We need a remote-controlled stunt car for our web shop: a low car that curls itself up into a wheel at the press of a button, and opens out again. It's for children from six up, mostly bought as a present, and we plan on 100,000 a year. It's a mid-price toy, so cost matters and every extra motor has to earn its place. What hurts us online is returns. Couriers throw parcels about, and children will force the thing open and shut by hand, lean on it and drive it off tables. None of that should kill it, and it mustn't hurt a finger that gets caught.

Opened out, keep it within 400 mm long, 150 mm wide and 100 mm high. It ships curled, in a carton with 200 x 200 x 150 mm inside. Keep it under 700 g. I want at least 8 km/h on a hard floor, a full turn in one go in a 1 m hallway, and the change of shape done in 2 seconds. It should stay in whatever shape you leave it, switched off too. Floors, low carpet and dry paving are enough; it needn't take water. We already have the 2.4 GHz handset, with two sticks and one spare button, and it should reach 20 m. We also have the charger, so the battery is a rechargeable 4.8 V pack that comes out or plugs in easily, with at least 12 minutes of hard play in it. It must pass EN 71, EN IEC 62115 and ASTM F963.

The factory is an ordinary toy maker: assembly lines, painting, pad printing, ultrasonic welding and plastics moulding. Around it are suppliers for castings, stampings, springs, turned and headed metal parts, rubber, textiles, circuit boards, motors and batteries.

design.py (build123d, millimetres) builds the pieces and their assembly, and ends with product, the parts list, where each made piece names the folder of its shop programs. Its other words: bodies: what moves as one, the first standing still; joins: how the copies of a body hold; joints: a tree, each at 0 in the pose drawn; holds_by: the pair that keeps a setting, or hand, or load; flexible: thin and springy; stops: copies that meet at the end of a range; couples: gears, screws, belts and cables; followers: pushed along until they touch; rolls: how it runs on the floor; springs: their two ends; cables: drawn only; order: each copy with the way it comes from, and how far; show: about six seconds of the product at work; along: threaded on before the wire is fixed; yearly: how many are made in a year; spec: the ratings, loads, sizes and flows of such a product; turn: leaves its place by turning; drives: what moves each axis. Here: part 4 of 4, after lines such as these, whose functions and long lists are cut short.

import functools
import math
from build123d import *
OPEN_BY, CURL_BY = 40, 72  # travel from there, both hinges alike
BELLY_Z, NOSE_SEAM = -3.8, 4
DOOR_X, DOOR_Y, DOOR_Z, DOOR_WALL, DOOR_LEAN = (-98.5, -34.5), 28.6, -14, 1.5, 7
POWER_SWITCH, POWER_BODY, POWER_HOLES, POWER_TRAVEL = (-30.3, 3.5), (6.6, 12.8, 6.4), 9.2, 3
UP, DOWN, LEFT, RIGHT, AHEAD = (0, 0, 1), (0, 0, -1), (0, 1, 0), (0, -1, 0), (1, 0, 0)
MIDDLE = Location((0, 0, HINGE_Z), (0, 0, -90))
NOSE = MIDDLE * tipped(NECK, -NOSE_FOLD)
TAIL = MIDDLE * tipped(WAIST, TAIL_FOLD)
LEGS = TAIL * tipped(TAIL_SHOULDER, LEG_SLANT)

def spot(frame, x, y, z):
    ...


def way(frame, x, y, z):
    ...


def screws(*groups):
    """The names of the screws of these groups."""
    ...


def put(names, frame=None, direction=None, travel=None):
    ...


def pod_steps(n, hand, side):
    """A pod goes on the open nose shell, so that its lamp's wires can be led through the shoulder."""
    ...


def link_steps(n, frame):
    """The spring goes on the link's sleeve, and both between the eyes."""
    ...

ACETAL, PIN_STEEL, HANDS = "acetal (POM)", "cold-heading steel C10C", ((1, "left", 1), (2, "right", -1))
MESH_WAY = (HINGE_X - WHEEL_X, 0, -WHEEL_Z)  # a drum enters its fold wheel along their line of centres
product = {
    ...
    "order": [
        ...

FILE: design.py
        put("@nose", MIDDLE, MESH_WAY, 40),
        put("Hinge pin-1", MIDDLE, LEFT, 70),
        *[step for name, frame, shell, between, fittings, n in (
            ("nose", NOSE, "Nose shell-1", [put("Nose roller-1", NOSE, UP, 30)], [step for hand in HANDS for step in pod_steps(*hand)], 1),
            ("middle", MIDDLE, "Middle housing-1", link_steps(1, MIDDLE), [], 2),
            ("tail", TAIL, "Tail body-1", link_steps(2, TAIL), [], 3),
        ) for step in (
            {"group": f"{name} top", "steps": [
                put(f"{name.capitalize()} rails-1"),
                *between,
                put(f"Eye pin-{n}", frame, LEFT, 50),
                put(shell, frame, DOWN, 50),
                put(screws(f"{name} rails"), frame, DOWN, 55),
                *fittings,
            ]},
            put(f"@{name} top", frame, UP, 60),
            put(screws(name), frame, DOWN, 45),
        )],
        *[step for n, hand, side in HANDS for step in (
            put(f"{hand.capitalize()} arm-1", LEGS, (0, side, 0), 25),
            put(screws("arms")[n - 1], LEGS, (0, side, 0), 25),
            put(f"{hand.capitalize()} paddle-1", LEGS, UP, 30),
            put(screws("paddles")[n - 1], LEGS, UP, 20),
        )],
        {"group": "connector", "steps": [put("Battery socket-1"), put("Battery plug-1", TAIL, LEFT, 12)]},
        put("@connector", TAIL, DOWN, 25),
        put("Battery pack-1", TAIL, DOWN, 20),
        put("Retaining washer-1", TAIL, DOWN, 10),
        {**put("Battery door-1", TAIL, DOWN, 20), "turn": {"at": spot(TAIL, DOOR_X[1], 0, BELLY_Z), "axis": way(TAIL, *RIGHT), "angle": 45}},
        put("Door screw-1", TAIL, DOWN, 25),
    ],
    "rolls": {"along": way(MIDDLE, *AHEAD), "wheels": [["nose roller", "Nose roller-1"], ["left tail roller", "Tail roller-1"], ["right tail roller", "Tail roller-2"]]},
    "show": [
        {"move": {"power": POWER_TRAVEL}, "seconds": 0.4},
        {"light": True, "seconds": 0.4},
        {"move": {"neck": -OPEN_BY}, "seconds": 1},
        {"move": {"roll": 280, "left wheel": 720, "right wheel": 720}, "seconds": 1.4},
        {"move": {"left wheel": 1080, "right wheel": 360}, "seconds": 0.8},
        {"move": {"neck": CURL_BY}, "seconds": 1.6},
        {"move": {"neck": 0}, "seconds": 1},
    ],
    "spec": {"grams": 575, "volts": 4.8},
}
